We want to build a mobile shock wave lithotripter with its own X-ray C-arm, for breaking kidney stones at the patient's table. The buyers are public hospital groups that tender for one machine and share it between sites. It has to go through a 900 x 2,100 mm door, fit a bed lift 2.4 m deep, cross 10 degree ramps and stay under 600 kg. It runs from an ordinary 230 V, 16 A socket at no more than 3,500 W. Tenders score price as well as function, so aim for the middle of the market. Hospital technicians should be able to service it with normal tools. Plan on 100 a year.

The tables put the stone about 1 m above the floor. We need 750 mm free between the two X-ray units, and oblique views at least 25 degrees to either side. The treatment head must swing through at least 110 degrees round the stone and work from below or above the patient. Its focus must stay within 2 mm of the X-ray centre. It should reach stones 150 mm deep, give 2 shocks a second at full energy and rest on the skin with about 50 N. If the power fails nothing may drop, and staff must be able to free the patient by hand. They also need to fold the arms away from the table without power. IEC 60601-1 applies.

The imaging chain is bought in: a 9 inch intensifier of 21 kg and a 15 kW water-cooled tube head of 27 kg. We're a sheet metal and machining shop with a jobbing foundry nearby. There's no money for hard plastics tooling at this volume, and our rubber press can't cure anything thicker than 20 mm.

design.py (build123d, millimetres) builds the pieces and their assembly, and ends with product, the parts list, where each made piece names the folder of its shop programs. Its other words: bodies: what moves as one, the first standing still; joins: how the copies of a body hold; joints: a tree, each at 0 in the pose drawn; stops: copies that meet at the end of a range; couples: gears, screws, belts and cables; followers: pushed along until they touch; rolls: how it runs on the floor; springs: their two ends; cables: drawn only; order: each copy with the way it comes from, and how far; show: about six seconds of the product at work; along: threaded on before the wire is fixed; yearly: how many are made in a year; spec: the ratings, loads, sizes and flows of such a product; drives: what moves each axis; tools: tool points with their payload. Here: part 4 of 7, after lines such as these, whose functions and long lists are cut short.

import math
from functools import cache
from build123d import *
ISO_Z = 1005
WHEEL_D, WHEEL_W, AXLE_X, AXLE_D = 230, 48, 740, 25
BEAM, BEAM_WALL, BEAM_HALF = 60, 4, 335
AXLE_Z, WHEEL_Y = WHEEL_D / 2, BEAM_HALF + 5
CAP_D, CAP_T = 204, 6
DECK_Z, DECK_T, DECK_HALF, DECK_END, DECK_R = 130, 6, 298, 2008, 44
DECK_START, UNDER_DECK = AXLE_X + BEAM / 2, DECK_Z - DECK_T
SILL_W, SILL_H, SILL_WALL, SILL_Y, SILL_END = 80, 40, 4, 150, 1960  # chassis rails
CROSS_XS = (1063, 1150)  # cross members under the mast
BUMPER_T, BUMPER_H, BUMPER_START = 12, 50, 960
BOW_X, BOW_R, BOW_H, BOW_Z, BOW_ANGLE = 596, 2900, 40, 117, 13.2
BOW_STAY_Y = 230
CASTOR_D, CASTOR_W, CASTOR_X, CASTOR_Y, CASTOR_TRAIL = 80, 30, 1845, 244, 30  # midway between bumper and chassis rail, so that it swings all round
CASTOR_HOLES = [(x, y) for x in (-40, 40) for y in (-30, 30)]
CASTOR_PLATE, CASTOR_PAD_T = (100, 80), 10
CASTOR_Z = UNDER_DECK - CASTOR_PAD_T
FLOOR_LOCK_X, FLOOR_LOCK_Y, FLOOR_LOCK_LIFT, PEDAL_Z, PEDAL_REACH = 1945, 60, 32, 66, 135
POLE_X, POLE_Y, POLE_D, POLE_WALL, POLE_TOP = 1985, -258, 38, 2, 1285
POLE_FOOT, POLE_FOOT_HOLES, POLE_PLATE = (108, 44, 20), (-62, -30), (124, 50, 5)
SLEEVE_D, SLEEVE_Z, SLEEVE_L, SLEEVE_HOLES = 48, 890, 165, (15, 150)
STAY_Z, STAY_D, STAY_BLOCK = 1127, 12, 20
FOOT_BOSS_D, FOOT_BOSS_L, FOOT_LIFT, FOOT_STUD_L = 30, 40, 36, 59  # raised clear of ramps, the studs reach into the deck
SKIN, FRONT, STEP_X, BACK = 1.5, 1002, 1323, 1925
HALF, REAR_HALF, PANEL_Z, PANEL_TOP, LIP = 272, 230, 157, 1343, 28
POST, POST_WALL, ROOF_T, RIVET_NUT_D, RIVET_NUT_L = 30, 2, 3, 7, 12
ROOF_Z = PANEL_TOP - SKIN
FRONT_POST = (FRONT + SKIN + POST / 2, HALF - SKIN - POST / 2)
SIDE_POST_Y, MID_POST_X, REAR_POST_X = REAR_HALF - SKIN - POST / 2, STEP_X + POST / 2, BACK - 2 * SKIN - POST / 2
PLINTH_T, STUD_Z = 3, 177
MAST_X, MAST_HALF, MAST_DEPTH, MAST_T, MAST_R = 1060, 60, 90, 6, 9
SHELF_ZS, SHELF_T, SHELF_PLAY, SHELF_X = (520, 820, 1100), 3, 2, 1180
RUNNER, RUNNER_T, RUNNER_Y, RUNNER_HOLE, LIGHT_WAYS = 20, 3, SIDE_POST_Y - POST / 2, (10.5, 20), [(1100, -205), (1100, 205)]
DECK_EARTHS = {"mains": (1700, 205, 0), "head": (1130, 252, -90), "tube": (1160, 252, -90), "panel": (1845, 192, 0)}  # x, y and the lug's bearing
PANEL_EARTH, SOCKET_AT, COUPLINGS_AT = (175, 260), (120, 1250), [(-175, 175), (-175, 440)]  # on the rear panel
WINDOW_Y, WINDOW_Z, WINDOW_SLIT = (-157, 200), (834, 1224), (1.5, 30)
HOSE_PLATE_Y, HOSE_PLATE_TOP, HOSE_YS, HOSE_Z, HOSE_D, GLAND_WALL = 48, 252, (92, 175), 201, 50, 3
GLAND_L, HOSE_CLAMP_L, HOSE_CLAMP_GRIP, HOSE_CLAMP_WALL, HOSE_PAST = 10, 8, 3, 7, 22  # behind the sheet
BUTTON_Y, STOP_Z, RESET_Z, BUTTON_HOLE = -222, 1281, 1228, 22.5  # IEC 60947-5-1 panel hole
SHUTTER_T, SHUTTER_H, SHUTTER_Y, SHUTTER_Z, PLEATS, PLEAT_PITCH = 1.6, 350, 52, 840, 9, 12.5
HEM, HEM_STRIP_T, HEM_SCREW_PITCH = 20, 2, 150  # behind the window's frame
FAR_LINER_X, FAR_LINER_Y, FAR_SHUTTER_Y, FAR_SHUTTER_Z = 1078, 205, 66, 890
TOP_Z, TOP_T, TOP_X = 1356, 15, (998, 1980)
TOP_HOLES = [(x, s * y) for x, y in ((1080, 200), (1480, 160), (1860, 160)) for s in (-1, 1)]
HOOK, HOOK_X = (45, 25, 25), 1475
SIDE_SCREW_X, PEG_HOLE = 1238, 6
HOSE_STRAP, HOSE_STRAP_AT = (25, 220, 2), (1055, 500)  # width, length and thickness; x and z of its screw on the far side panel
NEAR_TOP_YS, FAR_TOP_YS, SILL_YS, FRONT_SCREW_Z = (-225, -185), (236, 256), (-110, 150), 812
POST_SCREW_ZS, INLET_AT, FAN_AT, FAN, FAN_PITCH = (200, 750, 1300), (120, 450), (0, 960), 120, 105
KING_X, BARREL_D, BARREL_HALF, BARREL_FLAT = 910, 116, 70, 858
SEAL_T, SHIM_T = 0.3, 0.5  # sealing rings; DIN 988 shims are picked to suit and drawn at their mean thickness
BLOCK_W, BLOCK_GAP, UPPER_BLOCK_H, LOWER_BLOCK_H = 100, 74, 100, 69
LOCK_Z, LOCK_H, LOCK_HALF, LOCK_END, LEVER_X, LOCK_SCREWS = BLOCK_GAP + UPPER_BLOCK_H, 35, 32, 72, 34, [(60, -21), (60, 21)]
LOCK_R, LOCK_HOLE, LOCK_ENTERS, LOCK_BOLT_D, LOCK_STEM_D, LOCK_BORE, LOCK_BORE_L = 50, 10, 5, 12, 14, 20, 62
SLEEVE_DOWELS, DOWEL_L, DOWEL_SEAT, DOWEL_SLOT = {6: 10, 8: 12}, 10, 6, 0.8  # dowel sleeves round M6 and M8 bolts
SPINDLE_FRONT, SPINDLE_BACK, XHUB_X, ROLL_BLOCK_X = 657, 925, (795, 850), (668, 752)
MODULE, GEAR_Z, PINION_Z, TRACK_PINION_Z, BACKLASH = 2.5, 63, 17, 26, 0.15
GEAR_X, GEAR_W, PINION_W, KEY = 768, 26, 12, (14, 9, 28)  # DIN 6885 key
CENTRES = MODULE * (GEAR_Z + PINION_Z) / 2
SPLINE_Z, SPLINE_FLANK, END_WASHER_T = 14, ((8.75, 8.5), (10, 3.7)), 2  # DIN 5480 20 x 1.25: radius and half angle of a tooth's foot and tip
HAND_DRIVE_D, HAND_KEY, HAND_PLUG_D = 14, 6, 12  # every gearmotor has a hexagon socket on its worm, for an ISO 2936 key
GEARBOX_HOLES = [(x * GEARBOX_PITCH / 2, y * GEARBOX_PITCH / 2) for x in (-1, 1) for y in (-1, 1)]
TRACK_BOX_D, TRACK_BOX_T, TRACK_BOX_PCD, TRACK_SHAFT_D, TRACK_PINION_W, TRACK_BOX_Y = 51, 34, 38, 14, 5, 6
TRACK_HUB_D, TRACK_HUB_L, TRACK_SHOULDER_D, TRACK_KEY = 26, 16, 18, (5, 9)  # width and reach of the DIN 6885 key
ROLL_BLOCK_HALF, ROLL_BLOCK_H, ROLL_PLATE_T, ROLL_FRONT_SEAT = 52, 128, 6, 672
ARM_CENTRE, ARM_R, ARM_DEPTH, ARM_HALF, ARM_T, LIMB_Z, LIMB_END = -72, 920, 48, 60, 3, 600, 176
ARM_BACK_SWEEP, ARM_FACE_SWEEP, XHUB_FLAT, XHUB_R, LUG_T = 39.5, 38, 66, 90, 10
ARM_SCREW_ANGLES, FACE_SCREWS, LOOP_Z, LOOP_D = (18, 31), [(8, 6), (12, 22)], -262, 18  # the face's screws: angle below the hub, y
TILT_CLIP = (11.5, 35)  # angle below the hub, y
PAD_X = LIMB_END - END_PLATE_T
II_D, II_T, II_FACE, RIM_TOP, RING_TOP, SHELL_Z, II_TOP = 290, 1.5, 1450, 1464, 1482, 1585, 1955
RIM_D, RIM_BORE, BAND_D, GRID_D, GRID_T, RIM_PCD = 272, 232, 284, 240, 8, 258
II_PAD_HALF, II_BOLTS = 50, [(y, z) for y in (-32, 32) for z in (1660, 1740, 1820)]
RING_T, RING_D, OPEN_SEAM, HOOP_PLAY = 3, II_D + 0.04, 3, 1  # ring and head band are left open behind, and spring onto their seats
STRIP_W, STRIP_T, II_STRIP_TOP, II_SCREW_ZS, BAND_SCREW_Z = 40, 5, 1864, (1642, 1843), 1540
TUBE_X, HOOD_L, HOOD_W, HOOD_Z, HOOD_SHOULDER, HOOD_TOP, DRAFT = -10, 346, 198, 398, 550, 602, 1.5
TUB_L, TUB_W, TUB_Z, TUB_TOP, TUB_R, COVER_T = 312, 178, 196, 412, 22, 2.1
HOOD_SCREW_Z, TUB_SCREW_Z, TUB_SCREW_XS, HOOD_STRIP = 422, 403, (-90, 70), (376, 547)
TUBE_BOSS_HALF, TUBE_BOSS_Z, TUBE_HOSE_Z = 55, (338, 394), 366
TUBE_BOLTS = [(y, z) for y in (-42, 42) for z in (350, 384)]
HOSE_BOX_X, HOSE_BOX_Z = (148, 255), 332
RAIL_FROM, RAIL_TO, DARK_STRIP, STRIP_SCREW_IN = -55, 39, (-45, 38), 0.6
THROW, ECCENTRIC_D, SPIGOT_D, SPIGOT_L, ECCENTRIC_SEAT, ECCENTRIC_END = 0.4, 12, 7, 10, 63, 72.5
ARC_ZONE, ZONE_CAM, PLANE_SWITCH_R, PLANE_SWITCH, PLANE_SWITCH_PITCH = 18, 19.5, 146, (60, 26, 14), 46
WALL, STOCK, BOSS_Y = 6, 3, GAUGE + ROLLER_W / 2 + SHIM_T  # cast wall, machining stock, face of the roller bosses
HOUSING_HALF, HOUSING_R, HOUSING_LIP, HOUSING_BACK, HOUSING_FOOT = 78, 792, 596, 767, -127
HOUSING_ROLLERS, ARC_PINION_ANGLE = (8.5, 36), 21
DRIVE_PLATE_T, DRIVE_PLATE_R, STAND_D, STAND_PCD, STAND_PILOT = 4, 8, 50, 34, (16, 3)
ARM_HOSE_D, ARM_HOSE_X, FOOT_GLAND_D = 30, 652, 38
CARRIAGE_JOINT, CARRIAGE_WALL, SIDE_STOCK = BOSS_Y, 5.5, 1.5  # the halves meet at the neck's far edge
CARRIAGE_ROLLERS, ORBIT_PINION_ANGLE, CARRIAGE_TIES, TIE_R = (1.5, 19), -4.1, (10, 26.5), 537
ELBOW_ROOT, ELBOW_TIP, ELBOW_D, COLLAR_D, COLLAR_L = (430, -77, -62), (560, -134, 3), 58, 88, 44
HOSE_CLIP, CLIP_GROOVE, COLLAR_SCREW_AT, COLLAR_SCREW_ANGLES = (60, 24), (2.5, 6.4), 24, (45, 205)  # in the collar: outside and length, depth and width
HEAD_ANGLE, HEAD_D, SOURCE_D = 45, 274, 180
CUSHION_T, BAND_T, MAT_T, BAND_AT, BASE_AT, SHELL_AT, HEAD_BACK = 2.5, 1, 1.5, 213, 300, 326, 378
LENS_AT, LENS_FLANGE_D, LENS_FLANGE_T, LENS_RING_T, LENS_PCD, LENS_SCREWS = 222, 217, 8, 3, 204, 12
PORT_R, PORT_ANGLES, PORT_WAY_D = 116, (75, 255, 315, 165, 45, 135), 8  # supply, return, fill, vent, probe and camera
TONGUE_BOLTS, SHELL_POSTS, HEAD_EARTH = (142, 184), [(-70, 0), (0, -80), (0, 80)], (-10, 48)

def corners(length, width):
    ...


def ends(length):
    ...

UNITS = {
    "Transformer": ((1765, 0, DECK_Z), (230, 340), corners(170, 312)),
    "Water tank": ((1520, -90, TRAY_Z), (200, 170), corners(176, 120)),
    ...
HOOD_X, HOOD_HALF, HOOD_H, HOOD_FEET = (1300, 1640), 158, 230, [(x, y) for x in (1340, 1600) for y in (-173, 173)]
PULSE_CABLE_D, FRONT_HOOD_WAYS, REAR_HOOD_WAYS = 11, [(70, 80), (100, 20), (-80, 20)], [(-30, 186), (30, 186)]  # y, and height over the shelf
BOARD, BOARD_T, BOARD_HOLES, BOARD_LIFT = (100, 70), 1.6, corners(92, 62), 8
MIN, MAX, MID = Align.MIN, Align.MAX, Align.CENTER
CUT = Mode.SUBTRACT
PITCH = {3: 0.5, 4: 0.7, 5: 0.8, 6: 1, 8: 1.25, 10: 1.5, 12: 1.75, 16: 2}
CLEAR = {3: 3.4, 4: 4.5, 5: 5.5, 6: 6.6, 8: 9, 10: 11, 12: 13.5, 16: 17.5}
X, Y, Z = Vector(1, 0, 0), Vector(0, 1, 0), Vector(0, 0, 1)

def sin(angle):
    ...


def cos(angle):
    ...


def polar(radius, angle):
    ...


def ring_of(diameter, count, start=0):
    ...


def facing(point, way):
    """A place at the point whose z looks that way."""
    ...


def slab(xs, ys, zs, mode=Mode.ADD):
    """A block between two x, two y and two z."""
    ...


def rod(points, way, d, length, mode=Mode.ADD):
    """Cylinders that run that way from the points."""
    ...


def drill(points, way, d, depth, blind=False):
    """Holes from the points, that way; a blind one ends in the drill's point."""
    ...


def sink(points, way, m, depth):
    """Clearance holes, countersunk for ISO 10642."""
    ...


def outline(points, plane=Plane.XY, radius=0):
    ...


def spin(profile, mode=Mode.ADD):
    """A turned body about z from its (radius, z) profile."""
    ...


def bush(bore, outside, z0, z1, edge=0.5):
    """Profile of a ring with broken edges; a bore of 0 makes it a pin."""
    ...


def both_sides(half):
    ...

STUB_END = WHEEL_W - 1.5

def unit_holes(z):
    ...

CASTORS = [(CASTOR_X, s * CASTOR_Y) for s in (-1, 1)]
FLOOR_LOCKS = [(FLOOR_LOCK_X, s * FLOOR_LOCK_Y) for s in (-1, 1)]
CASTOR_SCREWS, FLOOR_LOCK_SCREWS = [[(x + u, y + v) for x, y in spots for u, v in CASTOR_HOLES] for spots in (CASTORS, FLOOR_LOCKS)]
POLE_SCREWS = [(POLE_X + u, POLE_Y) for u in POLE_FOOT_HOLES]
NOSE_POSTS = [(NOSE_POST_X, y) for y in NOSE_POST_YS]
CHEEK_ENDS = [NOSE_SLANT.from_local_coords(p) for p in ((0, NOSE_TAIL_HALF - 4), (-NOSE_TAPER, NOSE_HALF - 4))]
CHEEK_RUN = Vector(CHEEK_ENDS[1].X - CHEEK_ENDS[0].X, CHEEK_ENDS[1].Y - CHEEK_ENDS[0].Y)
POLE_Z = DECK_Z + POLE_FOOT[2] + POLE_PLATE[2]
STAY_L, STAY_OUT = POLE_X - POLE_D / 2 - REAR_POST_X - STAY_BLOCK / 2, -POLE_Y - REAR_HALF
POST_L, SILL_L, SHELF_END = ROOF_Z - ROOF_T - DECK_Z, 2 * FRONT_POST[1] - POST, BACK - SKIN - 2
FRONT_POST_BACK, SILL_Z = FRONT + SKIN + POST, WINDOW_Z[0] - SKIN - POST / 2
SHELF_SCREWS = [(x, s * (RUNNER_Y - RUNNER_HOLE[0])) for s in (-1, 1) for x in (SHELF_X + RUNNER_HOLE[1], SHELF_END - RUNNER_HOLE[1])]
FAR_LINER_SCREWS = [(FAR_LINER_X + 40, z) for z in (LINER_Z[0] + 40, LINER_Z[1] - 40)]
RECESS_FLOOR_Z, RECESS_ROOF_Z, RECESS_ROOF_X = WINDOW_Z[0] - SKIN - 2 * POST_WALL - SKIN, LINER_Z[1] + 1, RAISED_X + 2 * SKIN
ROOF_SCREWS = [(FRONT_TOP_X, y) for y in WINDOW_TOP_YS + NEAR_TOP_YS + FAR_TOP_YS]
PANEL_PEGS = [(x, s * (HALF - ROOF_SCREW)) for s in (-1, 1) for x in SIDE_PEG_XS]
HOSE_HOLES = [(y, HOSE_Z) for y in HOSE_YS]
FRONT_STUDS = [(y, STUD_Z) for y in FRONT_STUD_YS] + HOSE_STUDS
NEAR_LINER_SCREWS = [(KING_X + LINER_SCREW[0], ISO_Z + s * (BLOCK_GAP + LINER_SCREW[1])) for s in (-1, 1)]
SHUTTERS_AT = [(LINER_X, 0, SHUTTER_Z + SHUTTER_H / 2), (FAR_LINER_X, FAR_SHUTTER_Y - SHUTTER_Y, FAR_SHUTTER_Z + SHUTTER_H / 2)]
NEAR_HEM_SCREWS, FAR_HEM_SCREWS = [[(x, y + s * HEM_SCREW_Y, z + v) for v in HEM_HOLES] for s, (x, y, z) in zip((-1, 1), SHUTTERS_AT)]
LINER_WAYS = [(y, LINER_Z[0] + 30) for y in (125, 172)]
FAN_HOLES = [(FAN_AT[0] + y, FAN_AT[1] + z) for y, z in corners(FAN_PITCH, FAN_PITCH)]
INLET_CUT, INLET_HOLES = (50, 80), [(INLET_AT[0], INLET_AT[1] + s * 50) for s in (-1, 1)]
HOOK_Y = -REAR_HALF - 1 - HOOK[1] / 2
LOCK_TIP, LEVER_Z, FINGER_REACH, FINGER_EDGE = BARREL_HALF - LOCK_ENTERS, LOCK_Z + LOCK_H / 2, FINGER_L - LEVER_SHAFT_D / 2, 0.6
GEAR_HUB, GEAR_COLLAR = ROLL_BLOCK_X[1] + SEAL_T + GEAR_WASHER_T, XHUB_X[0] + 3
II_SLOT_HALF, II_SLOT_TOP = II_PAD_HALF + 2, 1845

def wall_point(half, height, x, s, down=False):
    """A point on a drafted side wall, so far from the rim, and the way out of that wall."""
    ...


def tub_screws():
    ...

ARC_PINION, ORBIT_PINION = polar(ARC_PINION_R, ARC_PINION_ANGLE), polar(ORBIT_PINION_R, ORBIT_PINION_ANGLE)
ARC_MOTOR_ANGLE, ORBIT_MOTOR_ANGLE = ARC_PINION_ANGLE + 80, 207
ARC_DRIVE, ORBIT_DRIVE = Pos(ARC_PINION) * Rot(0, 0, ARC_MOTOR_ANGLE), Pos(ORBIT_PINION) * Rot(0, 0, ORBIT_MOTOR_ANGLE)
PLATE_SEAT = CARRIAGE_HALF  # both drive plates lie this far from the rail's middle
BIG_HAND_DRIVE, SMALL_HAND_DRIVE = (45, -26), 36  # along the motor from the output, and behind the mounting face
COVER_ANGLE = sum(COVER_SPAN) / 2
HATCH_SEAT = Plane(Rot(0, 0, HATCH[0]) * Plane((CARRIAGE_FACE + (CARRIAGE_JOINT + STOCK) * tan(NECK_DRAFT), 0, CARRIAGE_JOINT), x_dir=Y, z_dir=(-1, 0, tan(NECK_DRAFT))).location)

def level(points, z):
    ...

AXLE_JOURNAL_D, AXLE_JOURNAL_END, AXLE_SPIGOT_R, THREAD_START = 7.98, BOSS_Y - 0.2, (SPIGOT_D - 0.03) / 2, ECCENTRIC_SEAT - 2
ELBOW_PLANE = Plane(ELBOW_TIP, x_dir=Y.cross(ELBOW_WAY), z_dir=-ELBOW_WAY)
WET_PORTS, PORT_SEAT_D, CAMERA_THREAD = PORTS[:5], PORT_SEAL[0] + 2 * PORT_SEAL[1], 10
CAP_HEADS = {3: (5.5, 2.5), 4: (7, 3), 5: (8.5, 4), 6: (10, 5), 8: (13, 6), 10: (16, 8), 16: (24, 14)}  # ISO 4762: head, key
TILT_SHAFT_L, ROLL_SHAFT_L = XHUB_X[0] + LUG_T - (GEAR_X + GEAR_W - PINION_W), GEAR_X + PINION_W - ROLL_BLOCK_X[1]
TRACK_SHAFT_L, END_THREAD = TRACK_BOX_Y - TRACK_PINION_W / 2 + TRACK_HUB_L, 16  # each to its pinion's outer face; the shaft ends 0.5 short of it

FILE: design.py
def make_wheel():
    r = WHEEL_D / 2
    with BuildPart() as part:
        spin([(AXLE_D / 2, 0.1), (24, 0.1), (24, 14), (r - 24, 14), (r - 22, 0.1), (r - 4, 0.1), (r, 4), (r, WHEEL_W - 4), (r - 4, WHEEL_W + 1), (CAP_D / 2 + 3, WHEEL_W + 1), (CAP_D / 2 + 3, WHEEL_W - 3), (r - 22, WHEEL_W - 3),
              (r - 24, 30), (24, 30), (24, STUB_END - 0.1), (AXLE_D / 2, STUB_END - 0.1)])
    return part.part


def mounting_plate():
    """Castor and floor lock hang under the same plate, z = 0."""
    Box(*CASTOR_PLATE, 4, align=(MID, MID, MAX))
    drill(level(CASTOR_HOLES, 0), -Z, CLEAR[8], 4)


def make_castor_plate():
    with BuildPart() as part:
        mounting_plate()
        spin([(0, -4), (31, -4), (31, -10), (10, -10), (10, -20), (14, -20), (14, -24), (0, -24)])
    return part.part


def make_castor_fork():
    drop = CASTOR_Z - CASTOR_D / 2
    with BuildPart() as part:
        rod([(0, 0, -10.05)], -Z, 62, 9.95)
        extrude(outline([(-26, -20), (26, -20), (CASTOR_TRAIL + 16, -drop), (CASTOR_TRAIL + 8, -drop - 14), (CASTOR_TRAIL - 12, -drop - 12)], Plane.XZ), CASTOR_W / 2 + 4, both=True)
        slab((-60, 80), (-CASTOR_W / 2 - 0.1, CASTOR_W / 2 + 0.1), (-CASTOR_Z, -28), CUT)
        rod([(CASTOR_TRAIL, -CASTOR_W / 2 - 6, -drop)], Y, 10, CASTOR_W + 12)
        spin([(0, -10), (10.05, -10), (10.05, -19.95), (14.5, -19.95), (14.5, -28), (0, -28)], CUT)
    return part.part


def make_floor_lock():  # drawn raised, and as one piece
    """Its pedal stands out under the rear bumper, and presses a sprung rubber pad on the floor."""
    pad, pedal = FLOOR_LOCK_LIFT - CASTOR_Z, PEDAL_Z - CASTOR_Z
    with BuildPart() as part:
        mounting_plate()
        spin([(0, -4), (23, -4), (23, pedal - 12), (17, pedal - 12), (17, pad + 14), (30, pad + 10), (30, pad), (0, pad)])
        slab((0, PEDAL_REACH - 10), (-12, 12), (pedal - 6, pedal))
        with BuildSketch(Plane.XY.offset(pedal)):
            with Locations((PEDAL_REACH, 0)):
                RectangleRounded(45, 70, 8, align=(MAX, MID))
        extrude(amount=5)
    return part.part


def make_foot():
    with BuildPart() as part:
        spin([(0, 0), (22, 0), (22, 6), (16, 14), (8, 22), (9.5, 26), (9.5, 34), (6, 34), (6, 34 + FOOT_STUD_L), (0, 34 + FOOT_STUD_L)])
    return part.part


def make_hose_strap():
    """It ties the head hose in for doors. Drawn open, as it hangs from its screw; z = 0 lies on the panel."""
    width, length, t = HOSE_STRAP
    with BuildPart() as part:
        slab((-width / 2, width / 2), (12 - length, 12), (0, t))
        drill([(0, 0, 0)], Z, CLEAR[5], t)
    return part.part


def make_pole_plug():
    with BuildPart() as part:
        spin([(0, -12), (POLE_D / 2 - 2.5, -12), (POLE_D / 2 - 1.6, -10), (POLE_D / 2 - 1.6, 0), (POLE_D / 2, 0), (POLE_D / 2 - 1, 3), (0, 3)])
    return part.part


def make_hand_plug():
    with BuildPart() as part:
        spin([(0, -6), (HAND_PLUG_D / 2 - 0.5, -6), (HAND_PLUG_D / 2 + 0.2, -4), (HAND_PLUG_D / 2 + 0.2, 0), (8, 0), (7.5, 1.5), (0, 1.5)])
    return part.part


def make_snap_rivet():
    grip = MAT_T + BAND_T + 0.05
    with BuildPart() as part:
        spin([(0, -grip - 3), (1, -grip - 3), (1.85, -grip), (1.48, -grip), (1.48, 0), (3, 0), (2.5, 0.8), (0, 1)])
    return part.part


def make_block(length, width, high):
    with BuildPart() as part:
        Box(length, width, high, align=(MID, MID, MIN))
    return part.part


def make_button(crown):
    """A 22 mm panel button or socket: its bezel lies on z = 0, its contacts behind."""
    with BuildPart() as part:
        spin([(0, -44), (10, -44), (10, -16), (11, -16), (11, 0), (14.5, 0), *crown])
    return part.part


MUSHROOM, FLUSH = [(14.5, 5), (9, 7), (9, 12), (19, 13), (19, 19), (14, 24), (0, 26)], [(14.5, 4), (12, 6), (0, 6)]
SOCKET_FACE = [(14.5, 3), (9, 3), (9, -10), (0, -10)]


def make_gland(hose, t=SKIN):
    """A rubber grommet that snaps into a sheet, z = 0 on its face, and grips its hose."""
    r, bore = hose / 2 + GLAND_WALL, hose / 2
    with BuildPart() as part:
        spin([(bore, -GLAND_L), (r - 0.8, -GLAND_L), (r + 0.5, -t - 0.05), (r - 0.05, -t - 0.05), (r - 0.05, 0), (r + 2, 0), (r + 1.5, 2), (bore, 2)])
    return part.part


def make_hose_clamp(hose):  # two halves that snap shut on a grommet's tail, their ribs in the hose's corrugation; drawn as one ring
    bore, tail, rim, front, back = hose / 2, hose / 2 + GLAND_WALL - 0.8, hose / 2 + HOSE_CLAMP_WALL, HOSE_CLAMP_GRIP - GLAND_L, -GLAND_L - HOSE_CLAMP_L
    with BuildPart() as part:
        spin([(bore, back), (rim - 1, back), (rim, back + 1), (rim, front), (tail, front), (tail, -GLAND_L), (bore, -GLAND_L)])
    return part.part


def make_hose_clip():  # two halves whose ribs lie in the hose's corrugation; the collar's screws stand in its groove. Drawn as one ring
    bore, r, half, (depth, width) = HOSE_D / 2, HOSE_CLIP[0] / 2, HOSE_CLIP[1] / 2, CLIP_GROOVE
    with BuildPart() as part:
        spin(both_sides([(bore, half), (r - 1, half), (r, half - 1), (r, width / 2), (r - depth, width / 2)]))
    return part.part


def make_foot_gland():
    """A ribbed rubber spool, squeezed onto the arm hose by the housing's halves; z = 0 is their outside."""
    bore, neck, rim, wall = ARM_HOSE_D / 2, FOOT_GLAND_D / 2 + 0.5, FOOT_GLAND_D / 2 + 5, WALL + 2
    with BuildPart() as part:
        spin([(bore, -3), (rim, -3), (rim, 0), (neck, 0), (neck, wall), (rim, wall), (rim, wall + 3), (bore, wall + 3)])
    return part.part


CLIP_BASE = 4.5


def make_conduit_clip():
    """Its base lies on z = 0, the hose along x."""
    middle = CLIP_BASE + LOOP_D / 2 + 0.5
    with BuildPart() as part:
        slab((-7, 7), (-13, 13), (0, middle + 7))
        rod([(-8, 0, middle)], X, LOOP_D + 0.4, 16, CUT)
        rod([(0, 0, CLIP_BASE)], Z, 9.5, 20, CUT)
        sink([(0, 0, CLIP_BASE)], -Z, 4, CLIP_BASE)
    return part.part


def make_grommet():
    with BuildPart() as part:
        spin([(2, -DECK_T - 2.5), (4.5, -DECK_T - 2.5), (5.6, -DECK_T - 0.05), (4.95, -DECK_T - 0.05), (4.95, 0), (7, 0), (6.5, 2), (2, 2)])
    return part.part


LUG_PALM, LOCK_WASHER_T = 0.8, 0.6


def make_earth_lug():
    with BuildPart() as part:
        rod([(0, 0, 0)], Z, 10, LUG_PALM)
        slab((0, 10), (-2.5, 2.5), (0, LUG_PALM))
        rod([(8, 0, 2.8)], X, 5.4, 9)
        drill([(0, 0, 0)], Z, 5.3, LUG_PALM)
    return part.part


def make_inlet():
    with BuildPart() as part:
        slab((-58, 58), (-30, 30), (0, 3))
        slab((-38, 38), (-23, 23), (-85, 0))
        slab((4, 28), (-16, 16), (-18, 3), CUT)  # IEC 60320 C20
        slab((-30, -8), (-14, 14), (3, 9))
        rod([(x, 0, 3) for x in (-50, 50)], -Z, CLEAR[4], 3, CUT)
    return part.part


def make_fan():
    with BuildPart() as part:
        with BuildSketch():
            RectangleRounded(FAN, FAN, 6)
            Circle(FAN / 2 - 3, mode=CUT)
            Circle(22)
            with PolarLocations(FAN / 4 + 8, 7):
                Rectangle(FAN / 2 - 16, 9, rotation=15)
            with Locations(*corners(FAN_PITCH, FAN_PITCH)):
                Circle(2, mode=CUT)
        extrude(amount=25)
    return part.part


FOOT_T = 3
# Each unit's masses: blocks (length, width, height, x, y), upright drums (diameter, height, x, y) and drums lying along x or y (axis, diameter, length, middle).
UNIT_SHAPES = {
    "Transformer": [(130, 280, 260, 0, 0), (220, 170, 200, 0, 0), (40, 150, 280, 0, 0)],
    "Water tank": [(150, 164, 320, 0, 0), (50, 340, 0, 0)],
    "Cooler": [(150, 50, 300, 0, 45), (140, 38, 250, 0, 0), (56, 140, 0, -46)],
    "Water pump": [("x", 56, 80, -20), (44, 60, 70, 38, 0)],
    "Vacuum pump": [("x", 48, 70, -25), (52, 58, 84, 34, 0), (36, 110, 34, 0)],
    "Degasser": [(66, 230, 0, 0), (30, 250, 0, 0)],
    "Valve block": [(136, 40, 36, 0, 0), *[(22, 78, 27 * k, 0) for k in range(-2, 3)]],
    "Relief valve": [(46, 40, 36, 0, 0), (30, 80, 0, 0)],
    "Pressure valve": [(46, 40, 36, 0, 0), (30, 80, -6, 0), (16, 64, 15, 0)],
    "Charger": [(196, 310, 170, 0, 0), (36, 200, -60, 0)],
    "Pulse capacitor": [("y", 140, 250, 0), (120, 200, 60, 0, 0), (26, 175, 0, 80), (26, 175, 0, -80)],
    "Pulse switch": [(84, 100, 24, 0, 0), (72, 130, 0, 0), (20, 160, 0, 0)],
    "Dump resistor": [(84, 54, 30, 0, 0), (36, 160, -20, 0), (30, 110, 22, 0)],
    "X-ray inverter": [(296, 320, 150, 0, 0), *[(290, 6, 190, 0, 26 * k) for k in range(-5, 6)]],
    "Energy store": [(220, 320, 180, 0, 0), (40, 110, 200, -80, 0)],
    "Store isolator": [(64, 120, 110, 0, 0), (56, 100, 130, 0, 0)],
    "Power supply": [(172, 116, 70, 0, 0)],
    "Computer": [(172, 196, 80, 0, 0)],
    "Contactor": [(45, 96, 60, 0, 0), (45, 50, 88, 0, 0)],
    "Guard relay": [(45, 56, 70, 0, 0)],
}


def make_unit(name):
    _, plate, holes = UNITS[name]
    with BuildPart() as part:
        Box(*plate, FOOT_T, align=(MID, MID, MIN))
        for mass in UNIT_SHAPES[name]:
            if isinstance(mass[0], str):
                way = X if mass[0] == "x" else Y
                rod([way * (mass[3] - mass[2] / 2) + Z * (mass[1] / 2 + 1)], way, mass[1], mass[2])
            elif len(mass) == 4:
                rod([(*mass[2:], 0)], Z, *mass[:2])
            else:
                with Locations(mass[3:]):
                    Box(*mass[:3], align=(MID, MID, MIN))
        drill(level(holes, 0), Z, CLEAR[5], FOOT_T)
    return part.part


TANK_NECK = [([(0, 0, UNIT_SHAPES["Water tank"][1][1])], -Z, 12, 12)]


def make_water_tank():
    with BuildPart() as part:
        add(make_unit("Water tank"))
        for points, way, m, depth in TANK_NECK:
            rod(points, way, m, depth, CUT)
    return part.part


def make_breather():
    with BuildPart() as part:
        spin([(3.5, -10), (6, -10), (6, 0), (11, 0), (11, 6), (17, 8), (17, 22), (14, 25), (0, 25), (0, 6), (3.5, 6)])
    return part.part

II_BODY_TOP, II_INSIDE, CAMERA_PCD = 1862, II_D / 2 - II_T, 100
II_THREADS = [([(PAD_X, y, z) for y, z in II_BOLTS], -X, 8, 18), (level(ring_of(RIM_PCD, 4, 45), RIM_TOP), Z, 4, 12), (level(ring_of(CAMERA_PCD, 3), II_BODY_TOP), -Z, 5, 12),
              *[([(0, s * II_INSIDE, z) for z in II_SCREW_ZS], Y * -s, 4, 14) for s in (-1, 1)], *[([(0, s * (BAND_D / 2 - II_T), BAND_SCREW_Z)], Y * -s, 4, 10) for s in (-1, 1)]]


def make_intensifier():
    """Band and shell clear its case, and lie only on its lugs."""
    r = BAND_D / 2 - II_T
    with BuildPart() as part:
        spin([(0, RIM_TOP), (r - HOOP_PLAY, RIM_TOP), (r - HOOP_PLAY, SHELL_Z), (100, 1660), (100, II_BODY_TOP - 6), (94, II_BODY_TOP), (0, II_BODY_TOP)])
        for z, radius in ((BAND_SCREW_Z, r), *[(z, II_INSIDE) for z in II_SCREW_ZS]):
            with BuildSketch(Plane.XY.offset(z - 10)):
                Circle(radius - 0.02)
                Rectangle(20, II_D, mode=Mode.INTERSECT)
            extrude(amount=20)
        slab((0, PAD_X), (-II_PAD_HALF, II_PAD_HALF), (1640, II_SLOT_TOP - 3))
        for points, way, m, depth in II_THREADS:
            rod(points, way, m, depth, CUT)
    return part.part


def make_flanged(d, high, pcd, count):
    """A camera, collimator or socket on its flange."""
    with BuildPart() as part:
        spin([(0, 0), (pcd / 2 + 8, 0), (pcd / 2 + 8, 6), (d / 2, 6), (d / 2, high - 3), (d / 2 - 3, high), (0, high)])
        drill(level(ring_of(pcd, count), 0), Z, CLEAR[5], 6)
    return part.part


TANK_X, TANK_HALF, TANK_Z, COLLIMATOR_PCD = (-150, 130), 72, (216, 470), 120
HOOD_AT, TUB_AT = Vector(TUBE_X, 0, HOOD_Z), Vector(TUBE_X, 0, TUB_TOP)
HOOD_SCREWS = [(HOOD_AT + at, out) for at, out in (wall_point(HOOD_W / 2, HOOD_SCREW_Z - HOOD_Z, 0, s) for s in (-1, 1))]
TUB_SCREWS = [(TUB_AT + at, out) for at, out in tub_screws()]
TUBE_THREADS = [([(PAD_X, y, z) for y, z in TUBE_BOLTS], -X, 10, 22), (level(ring_of(COLLIMATOR_PCD, 4), TANK_Z[1]), -Z, 5, 12), *[([at - out * COVER_T], -out, 4, 14) for at, out in HOOD_SCREWS + TUB_SCREWS]]


def make_tube_unit():  # tube, transformer and cooling coil in a lead-lined oil tank
    with BuildPart() as part:
        with BuildSketch(Plane.XY.offset(TANK_Z[0])):
            with Locations((sum(TANK_X) / 2, 0)):
                RectangleRounded(TANK_X[1] - TANK_X[0], 2 * TANK_HALF, 20)
        extrude(amount=TANK_Z[1] - TANK_Z[0])
        slab((TANK_X[1] - 10, PAD_X), (-TUBE_BOSS_HALF, TUBE_BOSS_HALF), TUBE_BOSS_Z)
        for at, out in HOOD_SCREWS + TUB_SCREWS:
            rod([at - out * (COVER_T + 0.01)], -out, 16, 30)
        for points, way, m, depth in TUBE_THREADS:
            rod(points, way, m, depth, CUT)
    return part.part


FITTING_AT, FITTING_L, STEM_L, WATER_PROBE_L = 19, 24, 7, 24


def hexagon_stem(flats):
    """An M10 x 1 stem below z = 0, and its hexagon above."""
    with BuildSketch(mode=Mode.PRIVATE) as hexagon:
        RegularPolygon(flats / 2, 6, major_radius=False)
    extrude(hexagon.sketch, 7)
    rod([(0, 0, 0)], -Z, 10, STEM_L)


def make_fitting(tube_d):
    """A swivelling elbow; its tube leaves along x."""
    with BuildPart() as part:
        hexagon_stem(17)
        rod([(0, 0, 7)], Z, 13, FITTING_AT - 7)
        rod([(-9, 0, FITTING_AT)], X, tube_d + 8, FITTING_L + 9)
        rod([(0, 0, -STEM_L)], Z, 6.5, STEM_L + FITTING_AT, CUT)
        rod([(-4, 0, FITTING_AT)], X, tube_d - 2, FITTING_L + 4, CUT)
    return part.part


def make_water_probe():
    """Its sheath reaches through base and jacket into the cushion's water."""
    with BuildPart() as part:
        hexagon_stem(14)
        rod([(0, 0, 7)], Z, 12, WATER_PROBE_L - 7)
        rod([(0, 0, 0)], -Z, 4, SHELL_AT - LENS_AT + 6)
    return part.part


def make_set_screw(m, length):
    with BuildPart() as part:
        spin(bush(0, m, -length, 0, 0.15 * m))
        with BuildSketch():
            RegularPolygon(m / 4, 6, major_radius=False)
        extrude(amount=-0.6 * m, mode=CUT)
    return part.part


def make_dog_screw():
    """Its point reaches the floor of the collar clip's groove."""
    tip = HOSE_CLIP[0] / 2 - CLIP_GROOVE[0] - COLLAR_D / 2
    with BuildPart() as part:
        add(Pos(0, 0, tip + 14) * make_set_screw(6, 11))
        rod([(0, 0, tip)], Z, 4, 3.5)
    return part.part


def make_coupling_camera():
    """It stands at the lens's rim and looks obliquely at the cushion's face."""
    with BuildPart() as part:
        spin([(0, -8), (4, -8), (4, 0), (6, 0), (6, LENS_FLANGE_T + 14), (0, LENS_FLANGE_T + 14)])
        rod([(0, 0, LENS_FLANGE_T + 11)], Vector(-sin(38), 0, cos(38)), 11, 18)
    return part.part


def make_seal(bore, cord):
    with BuildPart() as part:
        Torus((bore + cord) / 2, cord / 2)
    return part.part


def make_plane_switch():
    """It rides on the housing's back, and one of its faces sees the steel C-arm while the arms stand within 29 degrees of one plane; beyond that, rail, carriage and elbow pass clear."""
    with BuildPart() as part:
        Box(*PLANE_SWITCH, align=(MID, MID, MIN))
        drill(level(ends(PLANE_SWITCH_PITCH), 0), Z, CLEAR[4], PLANE_SWITCH[2])
        rod(level(ends(PLANE_SWITCH_PITCH), PLANE_SWITCH[2] - 4), Z, 8, 4, CUT)
    return part.part


def make_standoff():
    with BuildPart() as part:
        with BuildSketch():
            RegularPolygon(2.75, 6, major_radius=False)
        extrude(amount=BOARD_LIFT)
        rod([(0, 0, 0)], -Z, 3, 5)
        rod([(0, 0, BOARD_LIFT)], -Z, 3, 6, CUT)
    return part.part


# ---- What each piece is, and where its copies stand
S235, DC01, C45, CRMO, STAINLESS = "mild steel S235", "steel DC01", "steel C45", "alloy steel 42CrMo4", "stainless steel 304"
GEAR_STEEL = "case-hardening steel 16MnCr5"
AL_BAR, AL_SHEET, AL_CAST = "aluminium 6061-T6", "aluminium 5052-H32", "aluminium A356"
WHITE, GREY, DARK, PLINTH = "#dededf paint", "#757578 paint", "#48484a paint", "#a2a2a4 paint"
BLACK, BRIGHT, ALU = "black plastic", "steel", "aluminium"
HERE, ISO = Location(), Pos(0, 0, ISO_Z)
KING = ISO * Pos(KING_X, 0, 0)
ALONG = ISO * Plane((0, 0, 0), x_dir=Z, z_dir=X).location  # z runs along the spindle, x up
ARC, FAR_ARC = ISO * Plane.XZ.location, ISO * Rot(180, 0, 0) * Plane.XZ.location
HEAD = ISO * Rot(0, -HEAD_ANGLE, 0)
SIDES = (-1, 1)


def made(material, finish, *places, **more):
    return {"material": material, "finish": finish, **more}, places


def bought(name, finish, grams, *places, **more):
    return {"bought": name, "finish": finish, "grams": grams, **more}, places


def standard(size, *places, **more):
    return {"bought": size, **more}, places


def at(points, way, frame=HERE):
    return [frame * facing(p, way) for p in points]


def frame(point, x, z):
    return Plane(point, x_dir=x, z_dir=z).location


def threads(groups, male=False, pitch=None):
    return [{"male": male, "d": m, "pitch": pitch or PITCH[m], "from": list(Vector(p)), "to": list(Vector(p) + Vector(way) * depth)} for points, way, m, depth in groups for p in points]


def both_trays(points, z, way):
    """The same spots in the near and the far tray."""
    return [facing((x, s * z, ISO_Z + y), Y * s * way) for s in SIDES for x, y in points]


def far_tray(points, z, way):
    return [facing((x, z, ISO_Z + y), Y * way) for x, y in points]


def eccentrics(radius, angles):
    """Each is thrown along the rail, from where it turns its rollers in or out."""
    return [frame((x, 0, ISO_Z + y), (-sin(a), 0, cos(a)), Y) for a in angles for x, y in [polar(radius, a)]]


def eccentric_axles(radius, angles):
    return made(CRMO, "blackened steel", *eccentrics(radius, angles), folder="eccentric_axle", threads=threads([([(THROW, 0, ECCENTRIC_END)], -Z, 6, ECCENTRIC_END - THREAD_START)], True))


def dowel_sleeves(m, points, face):
    return bought(f"hardened dowel sleeve {SLEEVE_DOWELS[m]} m6 x {CLEAR[m]:g} x {DOWEL_L}", BRIGHT, 4, *far_tray(points, face + DOWEL_L / 2, -1))


def shims(size, *places):
    return bought(f"shim DIN 988 {size[0]} x {size[1]} x {SHIM_T:g}", BRIGHT, round(0.006 * SHIM_T * (size[1] ** 2 - size[0] ** 2), 1), *places)


def pinion_turn(bearing):
    """How a pinion stands that meshes with the fixed gear at that bearing."""
    return bearing + 180 + (180 + bearing * GEAR_Z) / PINION_Z


ROLL_PINION_AT, TILT_PINION_AT = [ALONG * Pos(*polar(CENTRES, a), x) * Rot(0, 0, pinion_turn(a)) for a, x in ((0, GEAR_X), (-90, GEAR_X + GEAR_W - PINION_W))]
ROLL_GUARD, TILT_GUARD = ALONG * Pos(0, 0, HOUSING_BACK), ISO * frame((XHUB_X[0], 0, 0), Y, -X)
ROLL_MOTOR, TILT_MOTOR = ALONG * Pos(CENTRES, 0, ROLL_BLOCK_X[1]), ISO * frame((XHUB_X[0] + LUG_T, CENTRES, 0), -Z, -X)
ARC_MOTOR, ORBIT_MOTOR = [ARC * Pos(*p, -TRACK_BOX_Y) * Rot(0, 0, a) for p, a in ((ARC_PINION, ARC_MOTOR_ANGLE), (ORBIT_PINION, ORBIT_MOTOR_ANGLE))]
ARC_PLATE_AT, ORBIT_PLATE_AT = [ARC * drive * Pos(0, 0, -PLATE_SEAT - DRIVE_PLATE_T) for drive in (ARC_DRIVE, ORBIT_DRIVE)]
ON_PLATE, HAND_PLUG_SEAT = Pos(0, 0, DRIVE_PLATE_T), facing((SMALL_HAND_DRIVE, 0, 0), -Z)
HATCH_AT = ARC * Pos(0, 0, -CARRIAGE_JOINT) * HATCH_SEAT.location
PLANE_SWITCH_AT, ELBOW_AT = frame((HOUSING_BACK, 0, ISO_Z + PLANE_SWITCH_R), Y, X), ISO * ELBOW_PLANE.location
PORT_SEATS = [HEAD * frame((*port, -SHELL_AT), (*polar(-1, a), 0), -Z) for port, a in zip(WET_PORTS, PORT_ANGLES)]
ARC_PINION_AT, ORBIT_PINION_AT = [ARC * Pos(*p, -TRACK_PINION_W / 2) * Rot(0, 0, a) for p, a in ((ARC_PINION, ARC_PINION_ANGLE), (ORBIT_PINION, ORBIT_PINION_ANGLE))]
LEVER, LOCK = frame((KING_X + LEVER_X, -LOCK_HALF, ISO_Z + LEVER_Z), -Z, -Y), KING * Pos(LOCK_R, 0, 0)
BIG_UNIT = "DC motor 24 V 80 W with planetary and worm gearbox 1:1000, 55 N m, hand drive, spring-applied brake, geared limit switch and multi-turn absolute encoder (RS-422)"
TILT_UNIT, ROLL_UNIT = [f"{BIG_UNIT}, splined shaft {length} long" for length in (TILT_SHAFT_L, ROLL_SHAFT_L)]
SMALL_UNIT = "DC motor 24 V 40 W with planetary and worm gearbox 1:320, 9.6 N m, hand drive, spring-applied brake, geared limit switch with three cams and multi-turn absolute encoder (RS-422)"
SMALL_TAPER, LARGE_TAPER, ROLLER = "tapered roller bearing 32010 X, 50 x 80 x 20", "tapered roller bearing 32914, 70 x 100 x 20", "track roller LFR50/8-6-2Z, 8 x 24 x 11"
CASTOR, HAND_PLUG = "swivel castor 80 mm, 200 kg", f"push-in blanking plug {HAND_PLUG_D} mm"
FITTING = "self-sealing push-in swivel elbow M10 x 1 for {} mm tube, PVDF, with seal"
STOP, RESET = "emergency stop button 22 mm, 2 NC, 24 V 4 A", "push button 22 mm, 1 NO, 24 V, blue"
GEARBOX_THREADS = threads([(level(GEARBOX_HOLES, 0), -Z, 6, 12)])
PANEL_THREAD, PANEL_NUT = threads([([(0, 0, 0)], -Z, 22, 16)], True, 1), threads([([(0, 0, 0)], Z, 22, 5)], False, 1)
STEM_THREAD, PORT_STEM = threads([([(0, 0, 0)], -Z, 8, 8)], True), threads([([(0, 0, 0)], -Z, 10, STEM_L)], True, 1)
TILT_END, ROLL_END, TRACK_END = [threads([([(0, 0, length - 0.5)], -Z, m, END_THREAD)]) for length, m in ((TILT_SHAFT_L, 6), (ROLL_SHAFT_L, 6), (TRACK_SHAFT_L, 5))]
ON_PINION, ON_HUB, ON_END_WASHER, UNDER_PINION = Pos(0, 0, PINION_W), Pos(0, 0, TRACK_HUB_L), Pos(0, 0, END_WASHER_T), Rot(180, 0, 0)
BIG_WASHER, SMALL_WASHER, SMALL_SEAL = "washer DIN 440 6.6 x 22 x 2", "washer DIN 440 5.5 x 18 x 2", "steel sealing ring for bearing 32010 X"
SWIVEL_SEATS = [KING * facing((0, 0, s * BLOCK_GAP), Z * s) for s in (1, -1)]
TILT_SEATS = [ALONG * Pos(0, 0, GEAR_COLLAR + SEAL_T), ALONG * facing((0, 0, XHUB_X[1]), -Z)]
ROLL_SEATS = [ALONG * Pos(0, 0, ROLL_FRONT_SEAT), ALONG * facing((0, 0, ROLL_BLOCK_X[1]), -Z)]
BOARD_Z = SHELF_ZS[2] + BOARD_LIFT
STUDS = at([(FRONT, y, z) for y, z in FRONT_STUDS], X)
RAIL_ENDS = [ARC * frame((0, 0, 0), (*polar(1, a), 0), (*polar(1, a + out), 0)) for a, out in ((RAIL_FROM, -90), (RAIL_TO, 90))]
COVER_AT, SHUTTERS = ARC * Rot(0, 0, COVER_ANGLE), [frame(p, Y * s, -X) for s, p in zip(SIDES, SHUTTERS_AT)]
UPPER_BLOCK, LOWER_BLOCK = KING * Pos(0, 0, BLOCK_GAP), KING * Pos(0, 0, -BLOCK_GAP) * Rot(180, 0, 0)
DECK_LUGS = {name: Pos(x, y, DECK_Z) * Rot(0, 0, bearing) for name, (x, y, bearing) in DECK_EARTHS.items()}
PANEL_LUG, HEAD_LUG = frame((BACK - SKIN, *PANEL_EARTH), -Z, -X), HEAD * frame((*HEAD_EARTH, -SHELL_AT), X, -Z)
ON_WASHER, ON_LUG = Pos(0, 0, LOCK_WASHER_T), Pos(0, 0, LOCK_WASHER_T + LUG_PALM)
SHELF_SEATS = [Pos(*p, z) for z in SHELF_ZS for p in SHELF_SCREWS]
HOSE_GLANDS, ARM_GLAND, TUBE_GLAND = at([(FRONT, y, z) for y, z in HOSE_HOLES], -X), facing((FAR_LINER_X, *LINER_WAYS[0]), -X), facing((HOSE_BOX_X[1], 0, TUBE_HOSE_Z + 4), X)
HOOD_GROMMETS = [facing((x, y, SHELF_ZS[0] + z), X * s) for x, s, ways in zip(HOOD_X, SIDES, (FRONT_HOOD_WAYS, REAR_HOOD_WAYS)) for y, z in ways]
TILT_HOSE_CLIP = FAR_ARC * Pos(ARM_CENTRE, 0, TILT_CLIP[1]) * Rot(0, 0, TILT_CLIP[0]) * frame((ARM_R, 0, 0), Y, X)
LOCK_WASHER, EARTH_LUG, RIVET_NUT = "serrated lock washer DIN 6798 A 5.3", "crimp ring terminal M5, 2.5 mm2", "rivet nut M5, flush head"
RATINGS = {
    "Transformer": ("isolation transformer 230/230 V 4 kVA with thermal fuse", DARK, 45000),
    "Water tank": ("water tank 8 l with level switch and M12 breather port, with the circuit's 8 l of water", "#e8e8e0 plastic", 9500),
    "Cooler": ("radiator 1 kW with one core for the head and one for the tube, 24 V 10 W fan and the tube's coolant pump", BLACK, 6500),
    "Water pump": ("diaphragm pump 24 V 25 W, 3 l/min, with 0.8 bar bypass", BLACK, 1200),
    "Vacuum pump": ("diaphragm vacuum pump 24 V 15 W with hydrophobic membrane filter on its intake", BLACK, 1000),
    "Degasser": ("membrane degasser with 24 V 100 W heater, thermostat and thermal fuse", "#e8e8e0 plastic", 1800),
    "Valve block": ("manifold with five 24 V 4 W solenoid valves, the cushion's drain normally open, 1.5 mm fill orifice and pressure sensor", "stainless steel", 1500),
    "Relief valve": ("in-line relief valve 0.13 bar, 5 l/min, for 10 mm tube", "stainless steel", 450),
    "Pressure valve": ("back-pressure valve 0.3 bar, 5 l/min, for 10 mm tube, with 24 V pressure switch", "stainless steel", 500),
    "Charger": ("capacitor charger 230 V, 20 kV, 600 J/s, with screened outlet", ALU, 14000),
    "Pulse capacitor": ("pulse capacitor 1.2 uF 30 kV, 25 kA, for 80% reversal", "#3060a0 plastic", 9000),
    "Pulse switch": ("thyristor stack 30 kV 15 kA with antiparallel diodes, trigger and ECG input", "#b06030 plastic", 3500),
    "Dump resistor": ("dump resistor 10 kOhm with normally closed 30 kV relay, 24 V coil", "#307050 plastic", 1200),
    "X-ray inverter": ("X-ray inverter 15 kW, 230 V, with 24 V enable input", ALU, 24000),
    "Energy store": ("capacitor bank 400 V 60 mF in a closed case with shrouded terminals", "#3060a0 plastic", 14000),
    "Store isolator": ("enclosed DC contactor 450 V 100 A, 24 V coil, with 80 A fuse and a 200 Ohm bleeder on its break contact", "#909090 plastic", 1600),
    "Power supply": ("medical power supply 230 V to 24 V 25 A with fused outputs", ALU, 2200),
    "Computer": ("system computer 24 V 60 W with video and Pt100 inputs and RS-485", BLACK, 3200),
    "Contactor": ("safety contactor 24 V coil, 4 x 25 A", "#909090 plastic", 700),
    "Guard relay": ("safety relay 24 V 3 W for two 8.2 kOhm contact sensors, a two-switch zone interlock and a position switch", "#d8b020 plastic", 250),
}


def unit(name, **more):
    return bought(*RATINGS[name], Pos(UNITS[name][0]), **more)


def unit_screws(floor):
    return [Pos(x + u, y + v, z + FOOT_T) for (x, y, z), _, holes in UNITS.values() if z == floor for u, v in holes]


def rivet_nuts(*places):
    return bought(RIVET_NUT, "zinc steel", 2, *places, threads=threads([([(0, 0, 0)], -Z, 5, RIVET_NUT_L)]))


def shelf_nuts(z, more=()):
    return rivet_nuts(*[Pos(*p, z) for p in (*unit_holes(z), *more)])


PARTS = {
    "frame": {
        "Deck": made(S235, GREY, HERE),
        "Chassis rail": made(S235, DARK, *[frame((DECK_START, s * SILL_Y, UNDER_DECK - SILL_H / 2), Y, X) for s in SIDES]),
        "Cross member": made(S235, DARK, *[frame((x, SILL_W / 2 - SILL_Y, UNDER_DECK - SILL_H / 2), X, Y) for x in CROSS_XS]),
        "Castor pad": made(S235, DARK, *[Pos(*p, CASTOR_Z) for p in CASTORS + FLOOR_LOCKS]),
        "Axle beam": made(S235, DARK, frame((AXLE_X, -BEAM_HALF, AXLE_Z), X, Y)),
        "Stub axle": made("structural steel S355", DARK, *[facing((AXLE_X, s * WHEEL_Y, AXLE_Z), Y * s) for s in SIDES]),
        "Bumper": made(S235, DARK, Pos(0, 0, DECK_Z - BUMPER_H)),
        "Bumper stay": made(S235, DARK, *[frame((AXLE_X - BEAM / 2, s * BOW_STAY_Y, BOW_Z), Y * -s, -X) for s in SIDES]),
        "Front bumper": made(S235, DARK, Pos(BOW_X + BOW_R, 0, BOW_Z) * Rot(0, 0, 180)),
        "Foot boss": made(S235, DARK, *[Pos(POLE_X, s * POLE_Y, UNDER_DECK - FOOT_BOSS_L) for s in SIDES], threads=threads([([(0, 0, 0)], Z, 12, FOOT_BOSS_L)])),
        "Mast": made("structural steel S355", PLINTH, HERE),
        "Front post": made(S235, PLINTH, *[Pos(FRONT_POST[0], s * FRONT_POST[1], DECK_Z) for s in SIDES]),
        "Middle post": made(S235, PLINTH, *[frame((MID_POST_X, s * SIDE_POST_Y, DECK_Z), X * -s, Z) for s in SIDES]),
        "Rear post": made(S235, PLINTH, *[frame((REAR_POST_X, s * SIDE_POST_Y, DECK_Z), X * -s, Z) for s in SIDES]),
        "Runner": made(S235, PLINTH, *[frame((x, s * RUNNER_Y, z - SHELF_T), Y * -s, X * s) for s, x in zip(SIDES, (SHELF_END, SHELF_X)) for z in SHELF_ZS]),
        "Runner nut": rivet_nuts(*[Pos(*p, z - SHELF_T) for ends_of in (SHELF_SCREWS[:2], SHELF_SCREWS[2:]) for z in SHELF_ZS for p in ends_of]),
        "Recess floor": made(DC01, PLINTH, Pos(0, 0, RECESS_FLOOR_Z)),
        "Recess roof": made(DC01, PLINTH, Pos(0, 0, RECESS_ROOF_Z)),
        "Post nut": rivet_nuts(*at([(BACK - 2 * SKIN, s * SIDE_POST_Y, z) for s in SIDES for z in POST_SCREW_ZS], X), facing((REAR_POST_X, SKIN - REAR_HALF, STAY_Z), -Y)),
        "Middle post nut": rivet_nuts(*[facing((MID_POST_X, s * (REAR_HALF - SKIN), z), Y * s) for s in SIDES for z in POST_SCREW_ZS]),
        "Window rail nut": rivet_nuts(*at([(FRONT + SKIN, y + 20, FRONT_SCREW_Z) for y in SILL_YS], -X), *[Pos(FRONT_POST[0], y, WINDOW_Z[0] - SKIN) for y in SILL_YS]),
        "Roof nut": rivet_nuts(*[Pos(*p, ROOF_Z) for p in TOP_HOLES]),
        "Pulse shelf nut": shelf_nuts(SHELF_ZS[0], HOOD_FEET),
        "X-ray shelf nut": shelf_nuts(SHELF_ZS[1]),
        "Control shelf nut": shelf_nuts(SHELF_ZS[2]),
        "Window rail": made(S235, PLINTH, frame((FRONT_POST[0], -SILL_L / 2, SILL_Z), X, Y)),
        "Pulse shelf": made(S235, PLINTH, HERE),
        "X-ray shelf": made(S235, PLINTH, HERE),
        "Control shelf": made(S235, PLINTH, HERE),
        "Shelf lock washer": bought(LOCK_WASHER, "zinc steel", 0.3, *SHELF_SEATS),
        "Shelf screw": standard("ISO4762 M5x12", *[seat * ON_WASHER for seat in SHELF_SEATS]),
        "Roof": made(S235, PLINTH, HERE),
        "Front plinth": made(S235, PLINTH, HERE),
        "Step plinth": made(S235, PLINTH, *[Pos(0, 0, STUD_Z) * Rot(a, 0, 0) for a in (0, 180)]),
        "Side plinth": made(S235, PLINTH, *[Pos(0, 0, STUD_Z) * Rot(a, 0, 0) for a in (0, 180)]),
        "Front cover": made(DC01, GREY, HERE),
        "Cover cheek": made(DC01, GREY, *[frame((CHEEK_ENDS[0].X, s * CHEEK_ENDS[0].Y, 0), run, run.cross(Z)) * Pos(0, 0, -SKIN * (s < 0)) for s in SIDES for run in [Vector(CHEEK_RUN.X, s * CHEEK_RUN.Y)]]),
        "Cover post": made(S235, GREY, *[Pos(*p, DECK_Z) for p in NOSE_POSTS]),
        "Cover post screw": standard("ISO4762 M6x16", *at(level(NOSE_POSTS, UNDER_DECK), -Z)),
        "Wheel cap": made(AL_BAR, GREY, *[facing((AXLE_X, s * (WHEEL_Y + STUB_END), AXLE_Z), Y * s) for s in SIDES]),
        "Wheel cap screw": standard("ISO10642 M6x20", *[facing((AXLE_X, s * (WHEEL_Y + STUB_END + CAP_T + 1.5), AXLE_Z), Y * s) for s in SIDES]),
        "Castor plate": bought(CASTOR, "zinc steel", 330, *[Pos(*p, CASTOR_Z) for p in CASTORS]),
        "Castor screw": standard("ISO4762 M8x12", *at(level(CASTOR_SCREWS, CASTOR_Z - 4), -Z)),
        "Floor lock": bought("pedal floor lock, 114 mm high, its pad lifting 32 mm, pressing 700 N", "zinc steel", 1400, *[Pos(*p, CASTOR_Z) for p in FLOOR_LOCKS]),
        "Floor lock screw": standard("ISO4762 M8x12", *at(level(FLOOR_LOCK_SCREWS, CASTOR_Z - 4), -Z)),
        "Floor foot": bought("levelling foot M12 x 60", "zinc steel", 150, *[Pos(POLE_X, s * POLE_Y, FOOT_LIFT) for s in SIDES], threads=threads([([(0, 0, 34)], Z, 12, FOOT_STUD_L)], True)),
        "Foot nut": standard("ISO4032 M12", *at([(POLE_X, s * POLE_Y, UNDER_DECK - FOOT_BOSS_L) for s in SIDES], -Z)),
        "Light strip": bought("LED strip 24 V 6 W, blue, self-adhesive", "#1818e0 plastic", 60, *[Pos(1400, s * 230, UNDER_DECK - 4) for s in SIDES]),
        "Grommet": bought("cable grommet 4 x 10 x 6", "black rubber", 1, *[Pos(*p, DECK_Z) for p in LIGHT_WAYS], material="rubber EPDM"),
        "Pole foot": made(S235, PLINTH, Pos(POLE_X, POLE_Y, DECK_Z)),

        "Pole plate": made(S235, GREY, Pos(POLE_X, POLE_Y, DECK_Z + POLE_FOOT[2])),
        "Pole": made(S235, GREY, Pos(POLE_X, POLE_Y, POLE_Z)),
        "Pole foot screw": standard("ISO4762 M6x16", *at(level(POLE_SCREWS, UNDER_DECK), -Z)),
        "Pole sleeve": made("acetal (POM)", "#e8e8e8 plastic", Pos(POLE_X, POLE_Y, SLEEVE_Z)),
        "Sleeve screw": standard("TAPPING 4.2x13", *at([(POLE_X - SLEEVE_D / 2, POLE_Y, SLEEVE_Z + z) for z in SLEEVE_HOLES], -X), finish="blackened steel"),
        "Pole plug": bought("tube end plug 38 mm", "#68686a plastic", 8, Pos(POLE_X, POLE_Y, POLE_TOP), material="TPE"),
        "Stay block": made(S235, DARK, frame((REAR_POST_X, -REAR_HALF, STAY_Z), X, -Y)),
        "Pole stay": made("structural steel S355", DARK, facing((REAR_POST_X + STAY_BLOCK / 2, POLE_Y, STAY_Z), X)),
        "Stay block screw": standard("ISO4762 M5x45", facing((REAR_POST_X, -REAR_HALF - STAY_OUT - 8, STAY_Z), -Y), finish="blackened steel"),
        "Stay screw": standard("ISO4762 M5x12", facing((POLE_X - math.sqrt((POLE_D / 2 - POLE_WALL) ** 2 - (CAP_HEADS[5][0] / 2) ** 2), POLE_Y, STAY_Z), X)),
        "Near side panel": made(DC01, WHITE, HERE),
        "Far side panel": made(DC01, WHITE, HERE),
        "Near vent panel": made(DC01, WHITE, HERE),
        "Far vent panel": made(DC01, WHITE, HERE),
        "Button strip": made(DC01, WHITE, HERE),
        "Far strip": made(DC01, WHITE, HERE),
        "Front panel": made(DC01, WHITE, HERE),
        "Hose plate": made(DC01, WHITE, HERE),
        "Window frame": made(DC01, WHITE, HERE),
        "Apron": made(DC01, WHITE, HERE),
        "Rear panel": made(DC01, WHITE, HERE),
        "Near liner": made(DC01, PLINTH, HERE),
        "Far liner": made(DC01, PLINTH, HERE),
        "Shutter": made("rubber EPDM", "#949496 plastic", *SHUTTERS),
        "Hem strip": made(AL_SHEET, ALU, *[place * Pos(0, 0, SHUTTER_T) for place in SHUTTERS]),
        "Hem screw": standard("ISO7380 M4x10", *at([(x - SHUTTER_T - HEM_STRIP_T, y, z) for x, y, z in NEAR_HEM_SCREWS + FAR_HEM_SCREWS], -X)),
        "Hem nut": standard("ISO4032 M4", *at([(x + SKIN, y, z) for x, y, z in NEAR_HEM_SCREWS + FAR_HEM_SCREWS], X)),
        "Panel stud": standard("STUD M4x12", *STUDS, finish=WHITE),
        "Panel nut": standard("ISO4032 M4", *[p * Pos(0, 0, SKIN + PLINTH_T) for p in STUDS]),
        "Roof screw": standard("ISO7380 M3x6", *at(level(ROOF_SCREWS, PANEL_TOP), Z)),
        "Panel peg": standard("ISO4762 M3x4", *at(level(PANEL_PEGS, ROOF_Z), Z)),
        "Vent panel screw": standard("ISO7380 M5x10", *[facing((MID_POST_X, s * REAR_HALF, z), Y * s) for s in SIDES for z in POST_SCREW_ZS]),
        "Side screw": standard("ISO7380 M3x6", *[facing((SIDE_SCREW_X, s * HALF, STUD_Z), Y * s) for s in SIDES]),
        "Hose strap nut": rivet_nuts(facing((HOSE_STRAP_AT[0], HALF, HOSE_STRAP_AT[1]), Y)),
        "Hose strap": bought("webbing strap 25 x 220 with eyelet and press stud, opening at 40 N", BLACK, 12, frame((HOSE_STRAP_AT[0], HALF, HOSE_STRAP_AT[1]), -X, Y), material="PA6"),
        "Hose strap screw": standard("ISO7380 M5x10", facing((HOSE_STRAP_AT[0], HALF + HOSE_STRAP[2], HOSE_STRAP_AT[1]), Y)),
        "Front screw": standard("ISO7380 M5x10", *at([(FRONT, y + 20, FRONT_SCREW_Z) for y in SILL_YS], -X)),
        "Apron screw": standard("ISO7380 M5x10", *at([(FRONT_POST[0], y, WINDOW_Z[0]) for y in SILL_YS], Z)),
        "Rear screw": standard("ISO7380 M5x12", *at([(BACK, s * SIDE_POST_Y, z) for s in SIDES for z in POST_SCREW_ZS], X)),
        "Near liner screw": standard("ISO7380 M5x10", *at([(x, -BLOCK_W / 2 - SKIN, z) for x, z in NEAR_LINER_SCREWS], -Y), finish=PLINTH),
        "Far liner screw": standard("ISO7380 M5x8", *at([(x, MAST_HALF + SKIN, z) for x, z in FAR_LINER_SCREWS], Y)),
        "Top plate": made("phenolic laminate", "#606062 plastic", HERE),
        "Top spacer": made(AL_BAR, ALU, *[Pos(*p, ROOF_Z) for p in TOP_HOLES]),
        "Top screw": standard("ISO10642 M5x40", *at(level(TOP_HOLES, TOP_Z + TOP_T), Z), finish="blackened steel"),
        "Top bracket": made(AL_BAR, DARK, Pos(HOOK_X, HOOK_Y, TOP_Z)),
        "Top bracket screw": standard("ISO10642 M5x25", *at([(HOOK_X + u, HOOK_Y, TOP_Z + TOP_T) for u, _ in ends(24)], Z), finish="blackened steel"),
        "Hose gland": bought("snap-in hose grommet 50 mm", "#505052 plastic", 20, *HOSE_GLANDS, material="rubber EPDM"),
        "Hose clamp": bought("split retaining clip for corrugated hose 50 mm", BLACK, 12, *HOSE_GLANDS, material="PA6"),
        "Arm hose gland": bought("snap-in hose grommet 30 mm", "black rubber", 9, ARM_GLAND, material="rubber EPDM"),
        "Arm hose clamp": bought("split retaining clip for corrugated hose 30 mm", BLACK, 8, ARM_GLAND, material="PA6"),
        "Tilt hose gland": bought("snap-in hose grommet 18 mm", "black rubber", 4, facing((FAR_LINER_X, *LINER_WAYS[1]), -X), material="rubber EPDM"),
        "Stop button": bought(STOP, "#c8503c plastic", 70, facing((FRONT, BUTTON_Y, STOP_Z), -X), threads=PANEL_THREAD),
        "Reset button": bought(RESET, "#202080 plastic", 40, facing((FRONT, BUTTON_Y, RESET_Z), -X), threads=PANEL_THREAD),
        "Button nut": bought("ring nut M22 x 1", BLACK, 4, *at([(FRONT + SKIN, BUTTON_Y, z) for z in (STOP_Z, RESET_Z)], X), threads=PANEL_NUT),
        "Control socket": bought("panel socket 22 mm, 19 poles, for hand control, foot switch, ECG and monitor", BLACK, 40, facing((BACK, *SOCKET_AT), X), threads=PANEL_THREAD),
        "Water coupling": bought("self-sealing panel coupling 22 mm for 10 mm tube", "#e8e8e0 plastic", 25, *at([(BACK, *p) for p in COUPLINGS_AT], X), threads=PANEL_THREAD),
        "Socket nut": bought("ring nut M22 x 1", BLACK, 4, *at([(BACK - SKIN, *p) for p in (SOCKET_AT, *COUPLINGS_AT)], -X), threads=PANEL_NUT),
        "Mains inlet": bought("mains inlet C20 230 V 16 A with filter and two-pole breaker switch", BLACK, 450, frame((BACK, *INLET_AT), Z, X)),
        "Inlet screw": standard("ISO7380 M4x10", *at([(BACK + 3, y, z) for y, z in INLET_HOLES], X)),
        "Inlet nut": standard("ISO4032 M4", *at([(BACK - SKIN, y, z) for y, z in INLET_HOLES], -X)),
        "Fan": bought("fan 120 mm 24 V 6 W", BLACK, 220, frame((BACK - SKIN, *FAN_AT), Z, -X), threads=threads([(level(corners(FAN_PITCH, FAN_PITCH), 0), Z, 4, 25)])),
        "Fan screw": standard("ISO7380 M4x12", *at([(BACK, y, z) for y, z in FAN_HOLES], X)),
        "Drip tray": made(STAINLESS, "stainless steel", HERE),
        "Transformer": unit("Transformer"),
        "Water tank": unit("Water tank", threads=threads(TANK_NECK)),
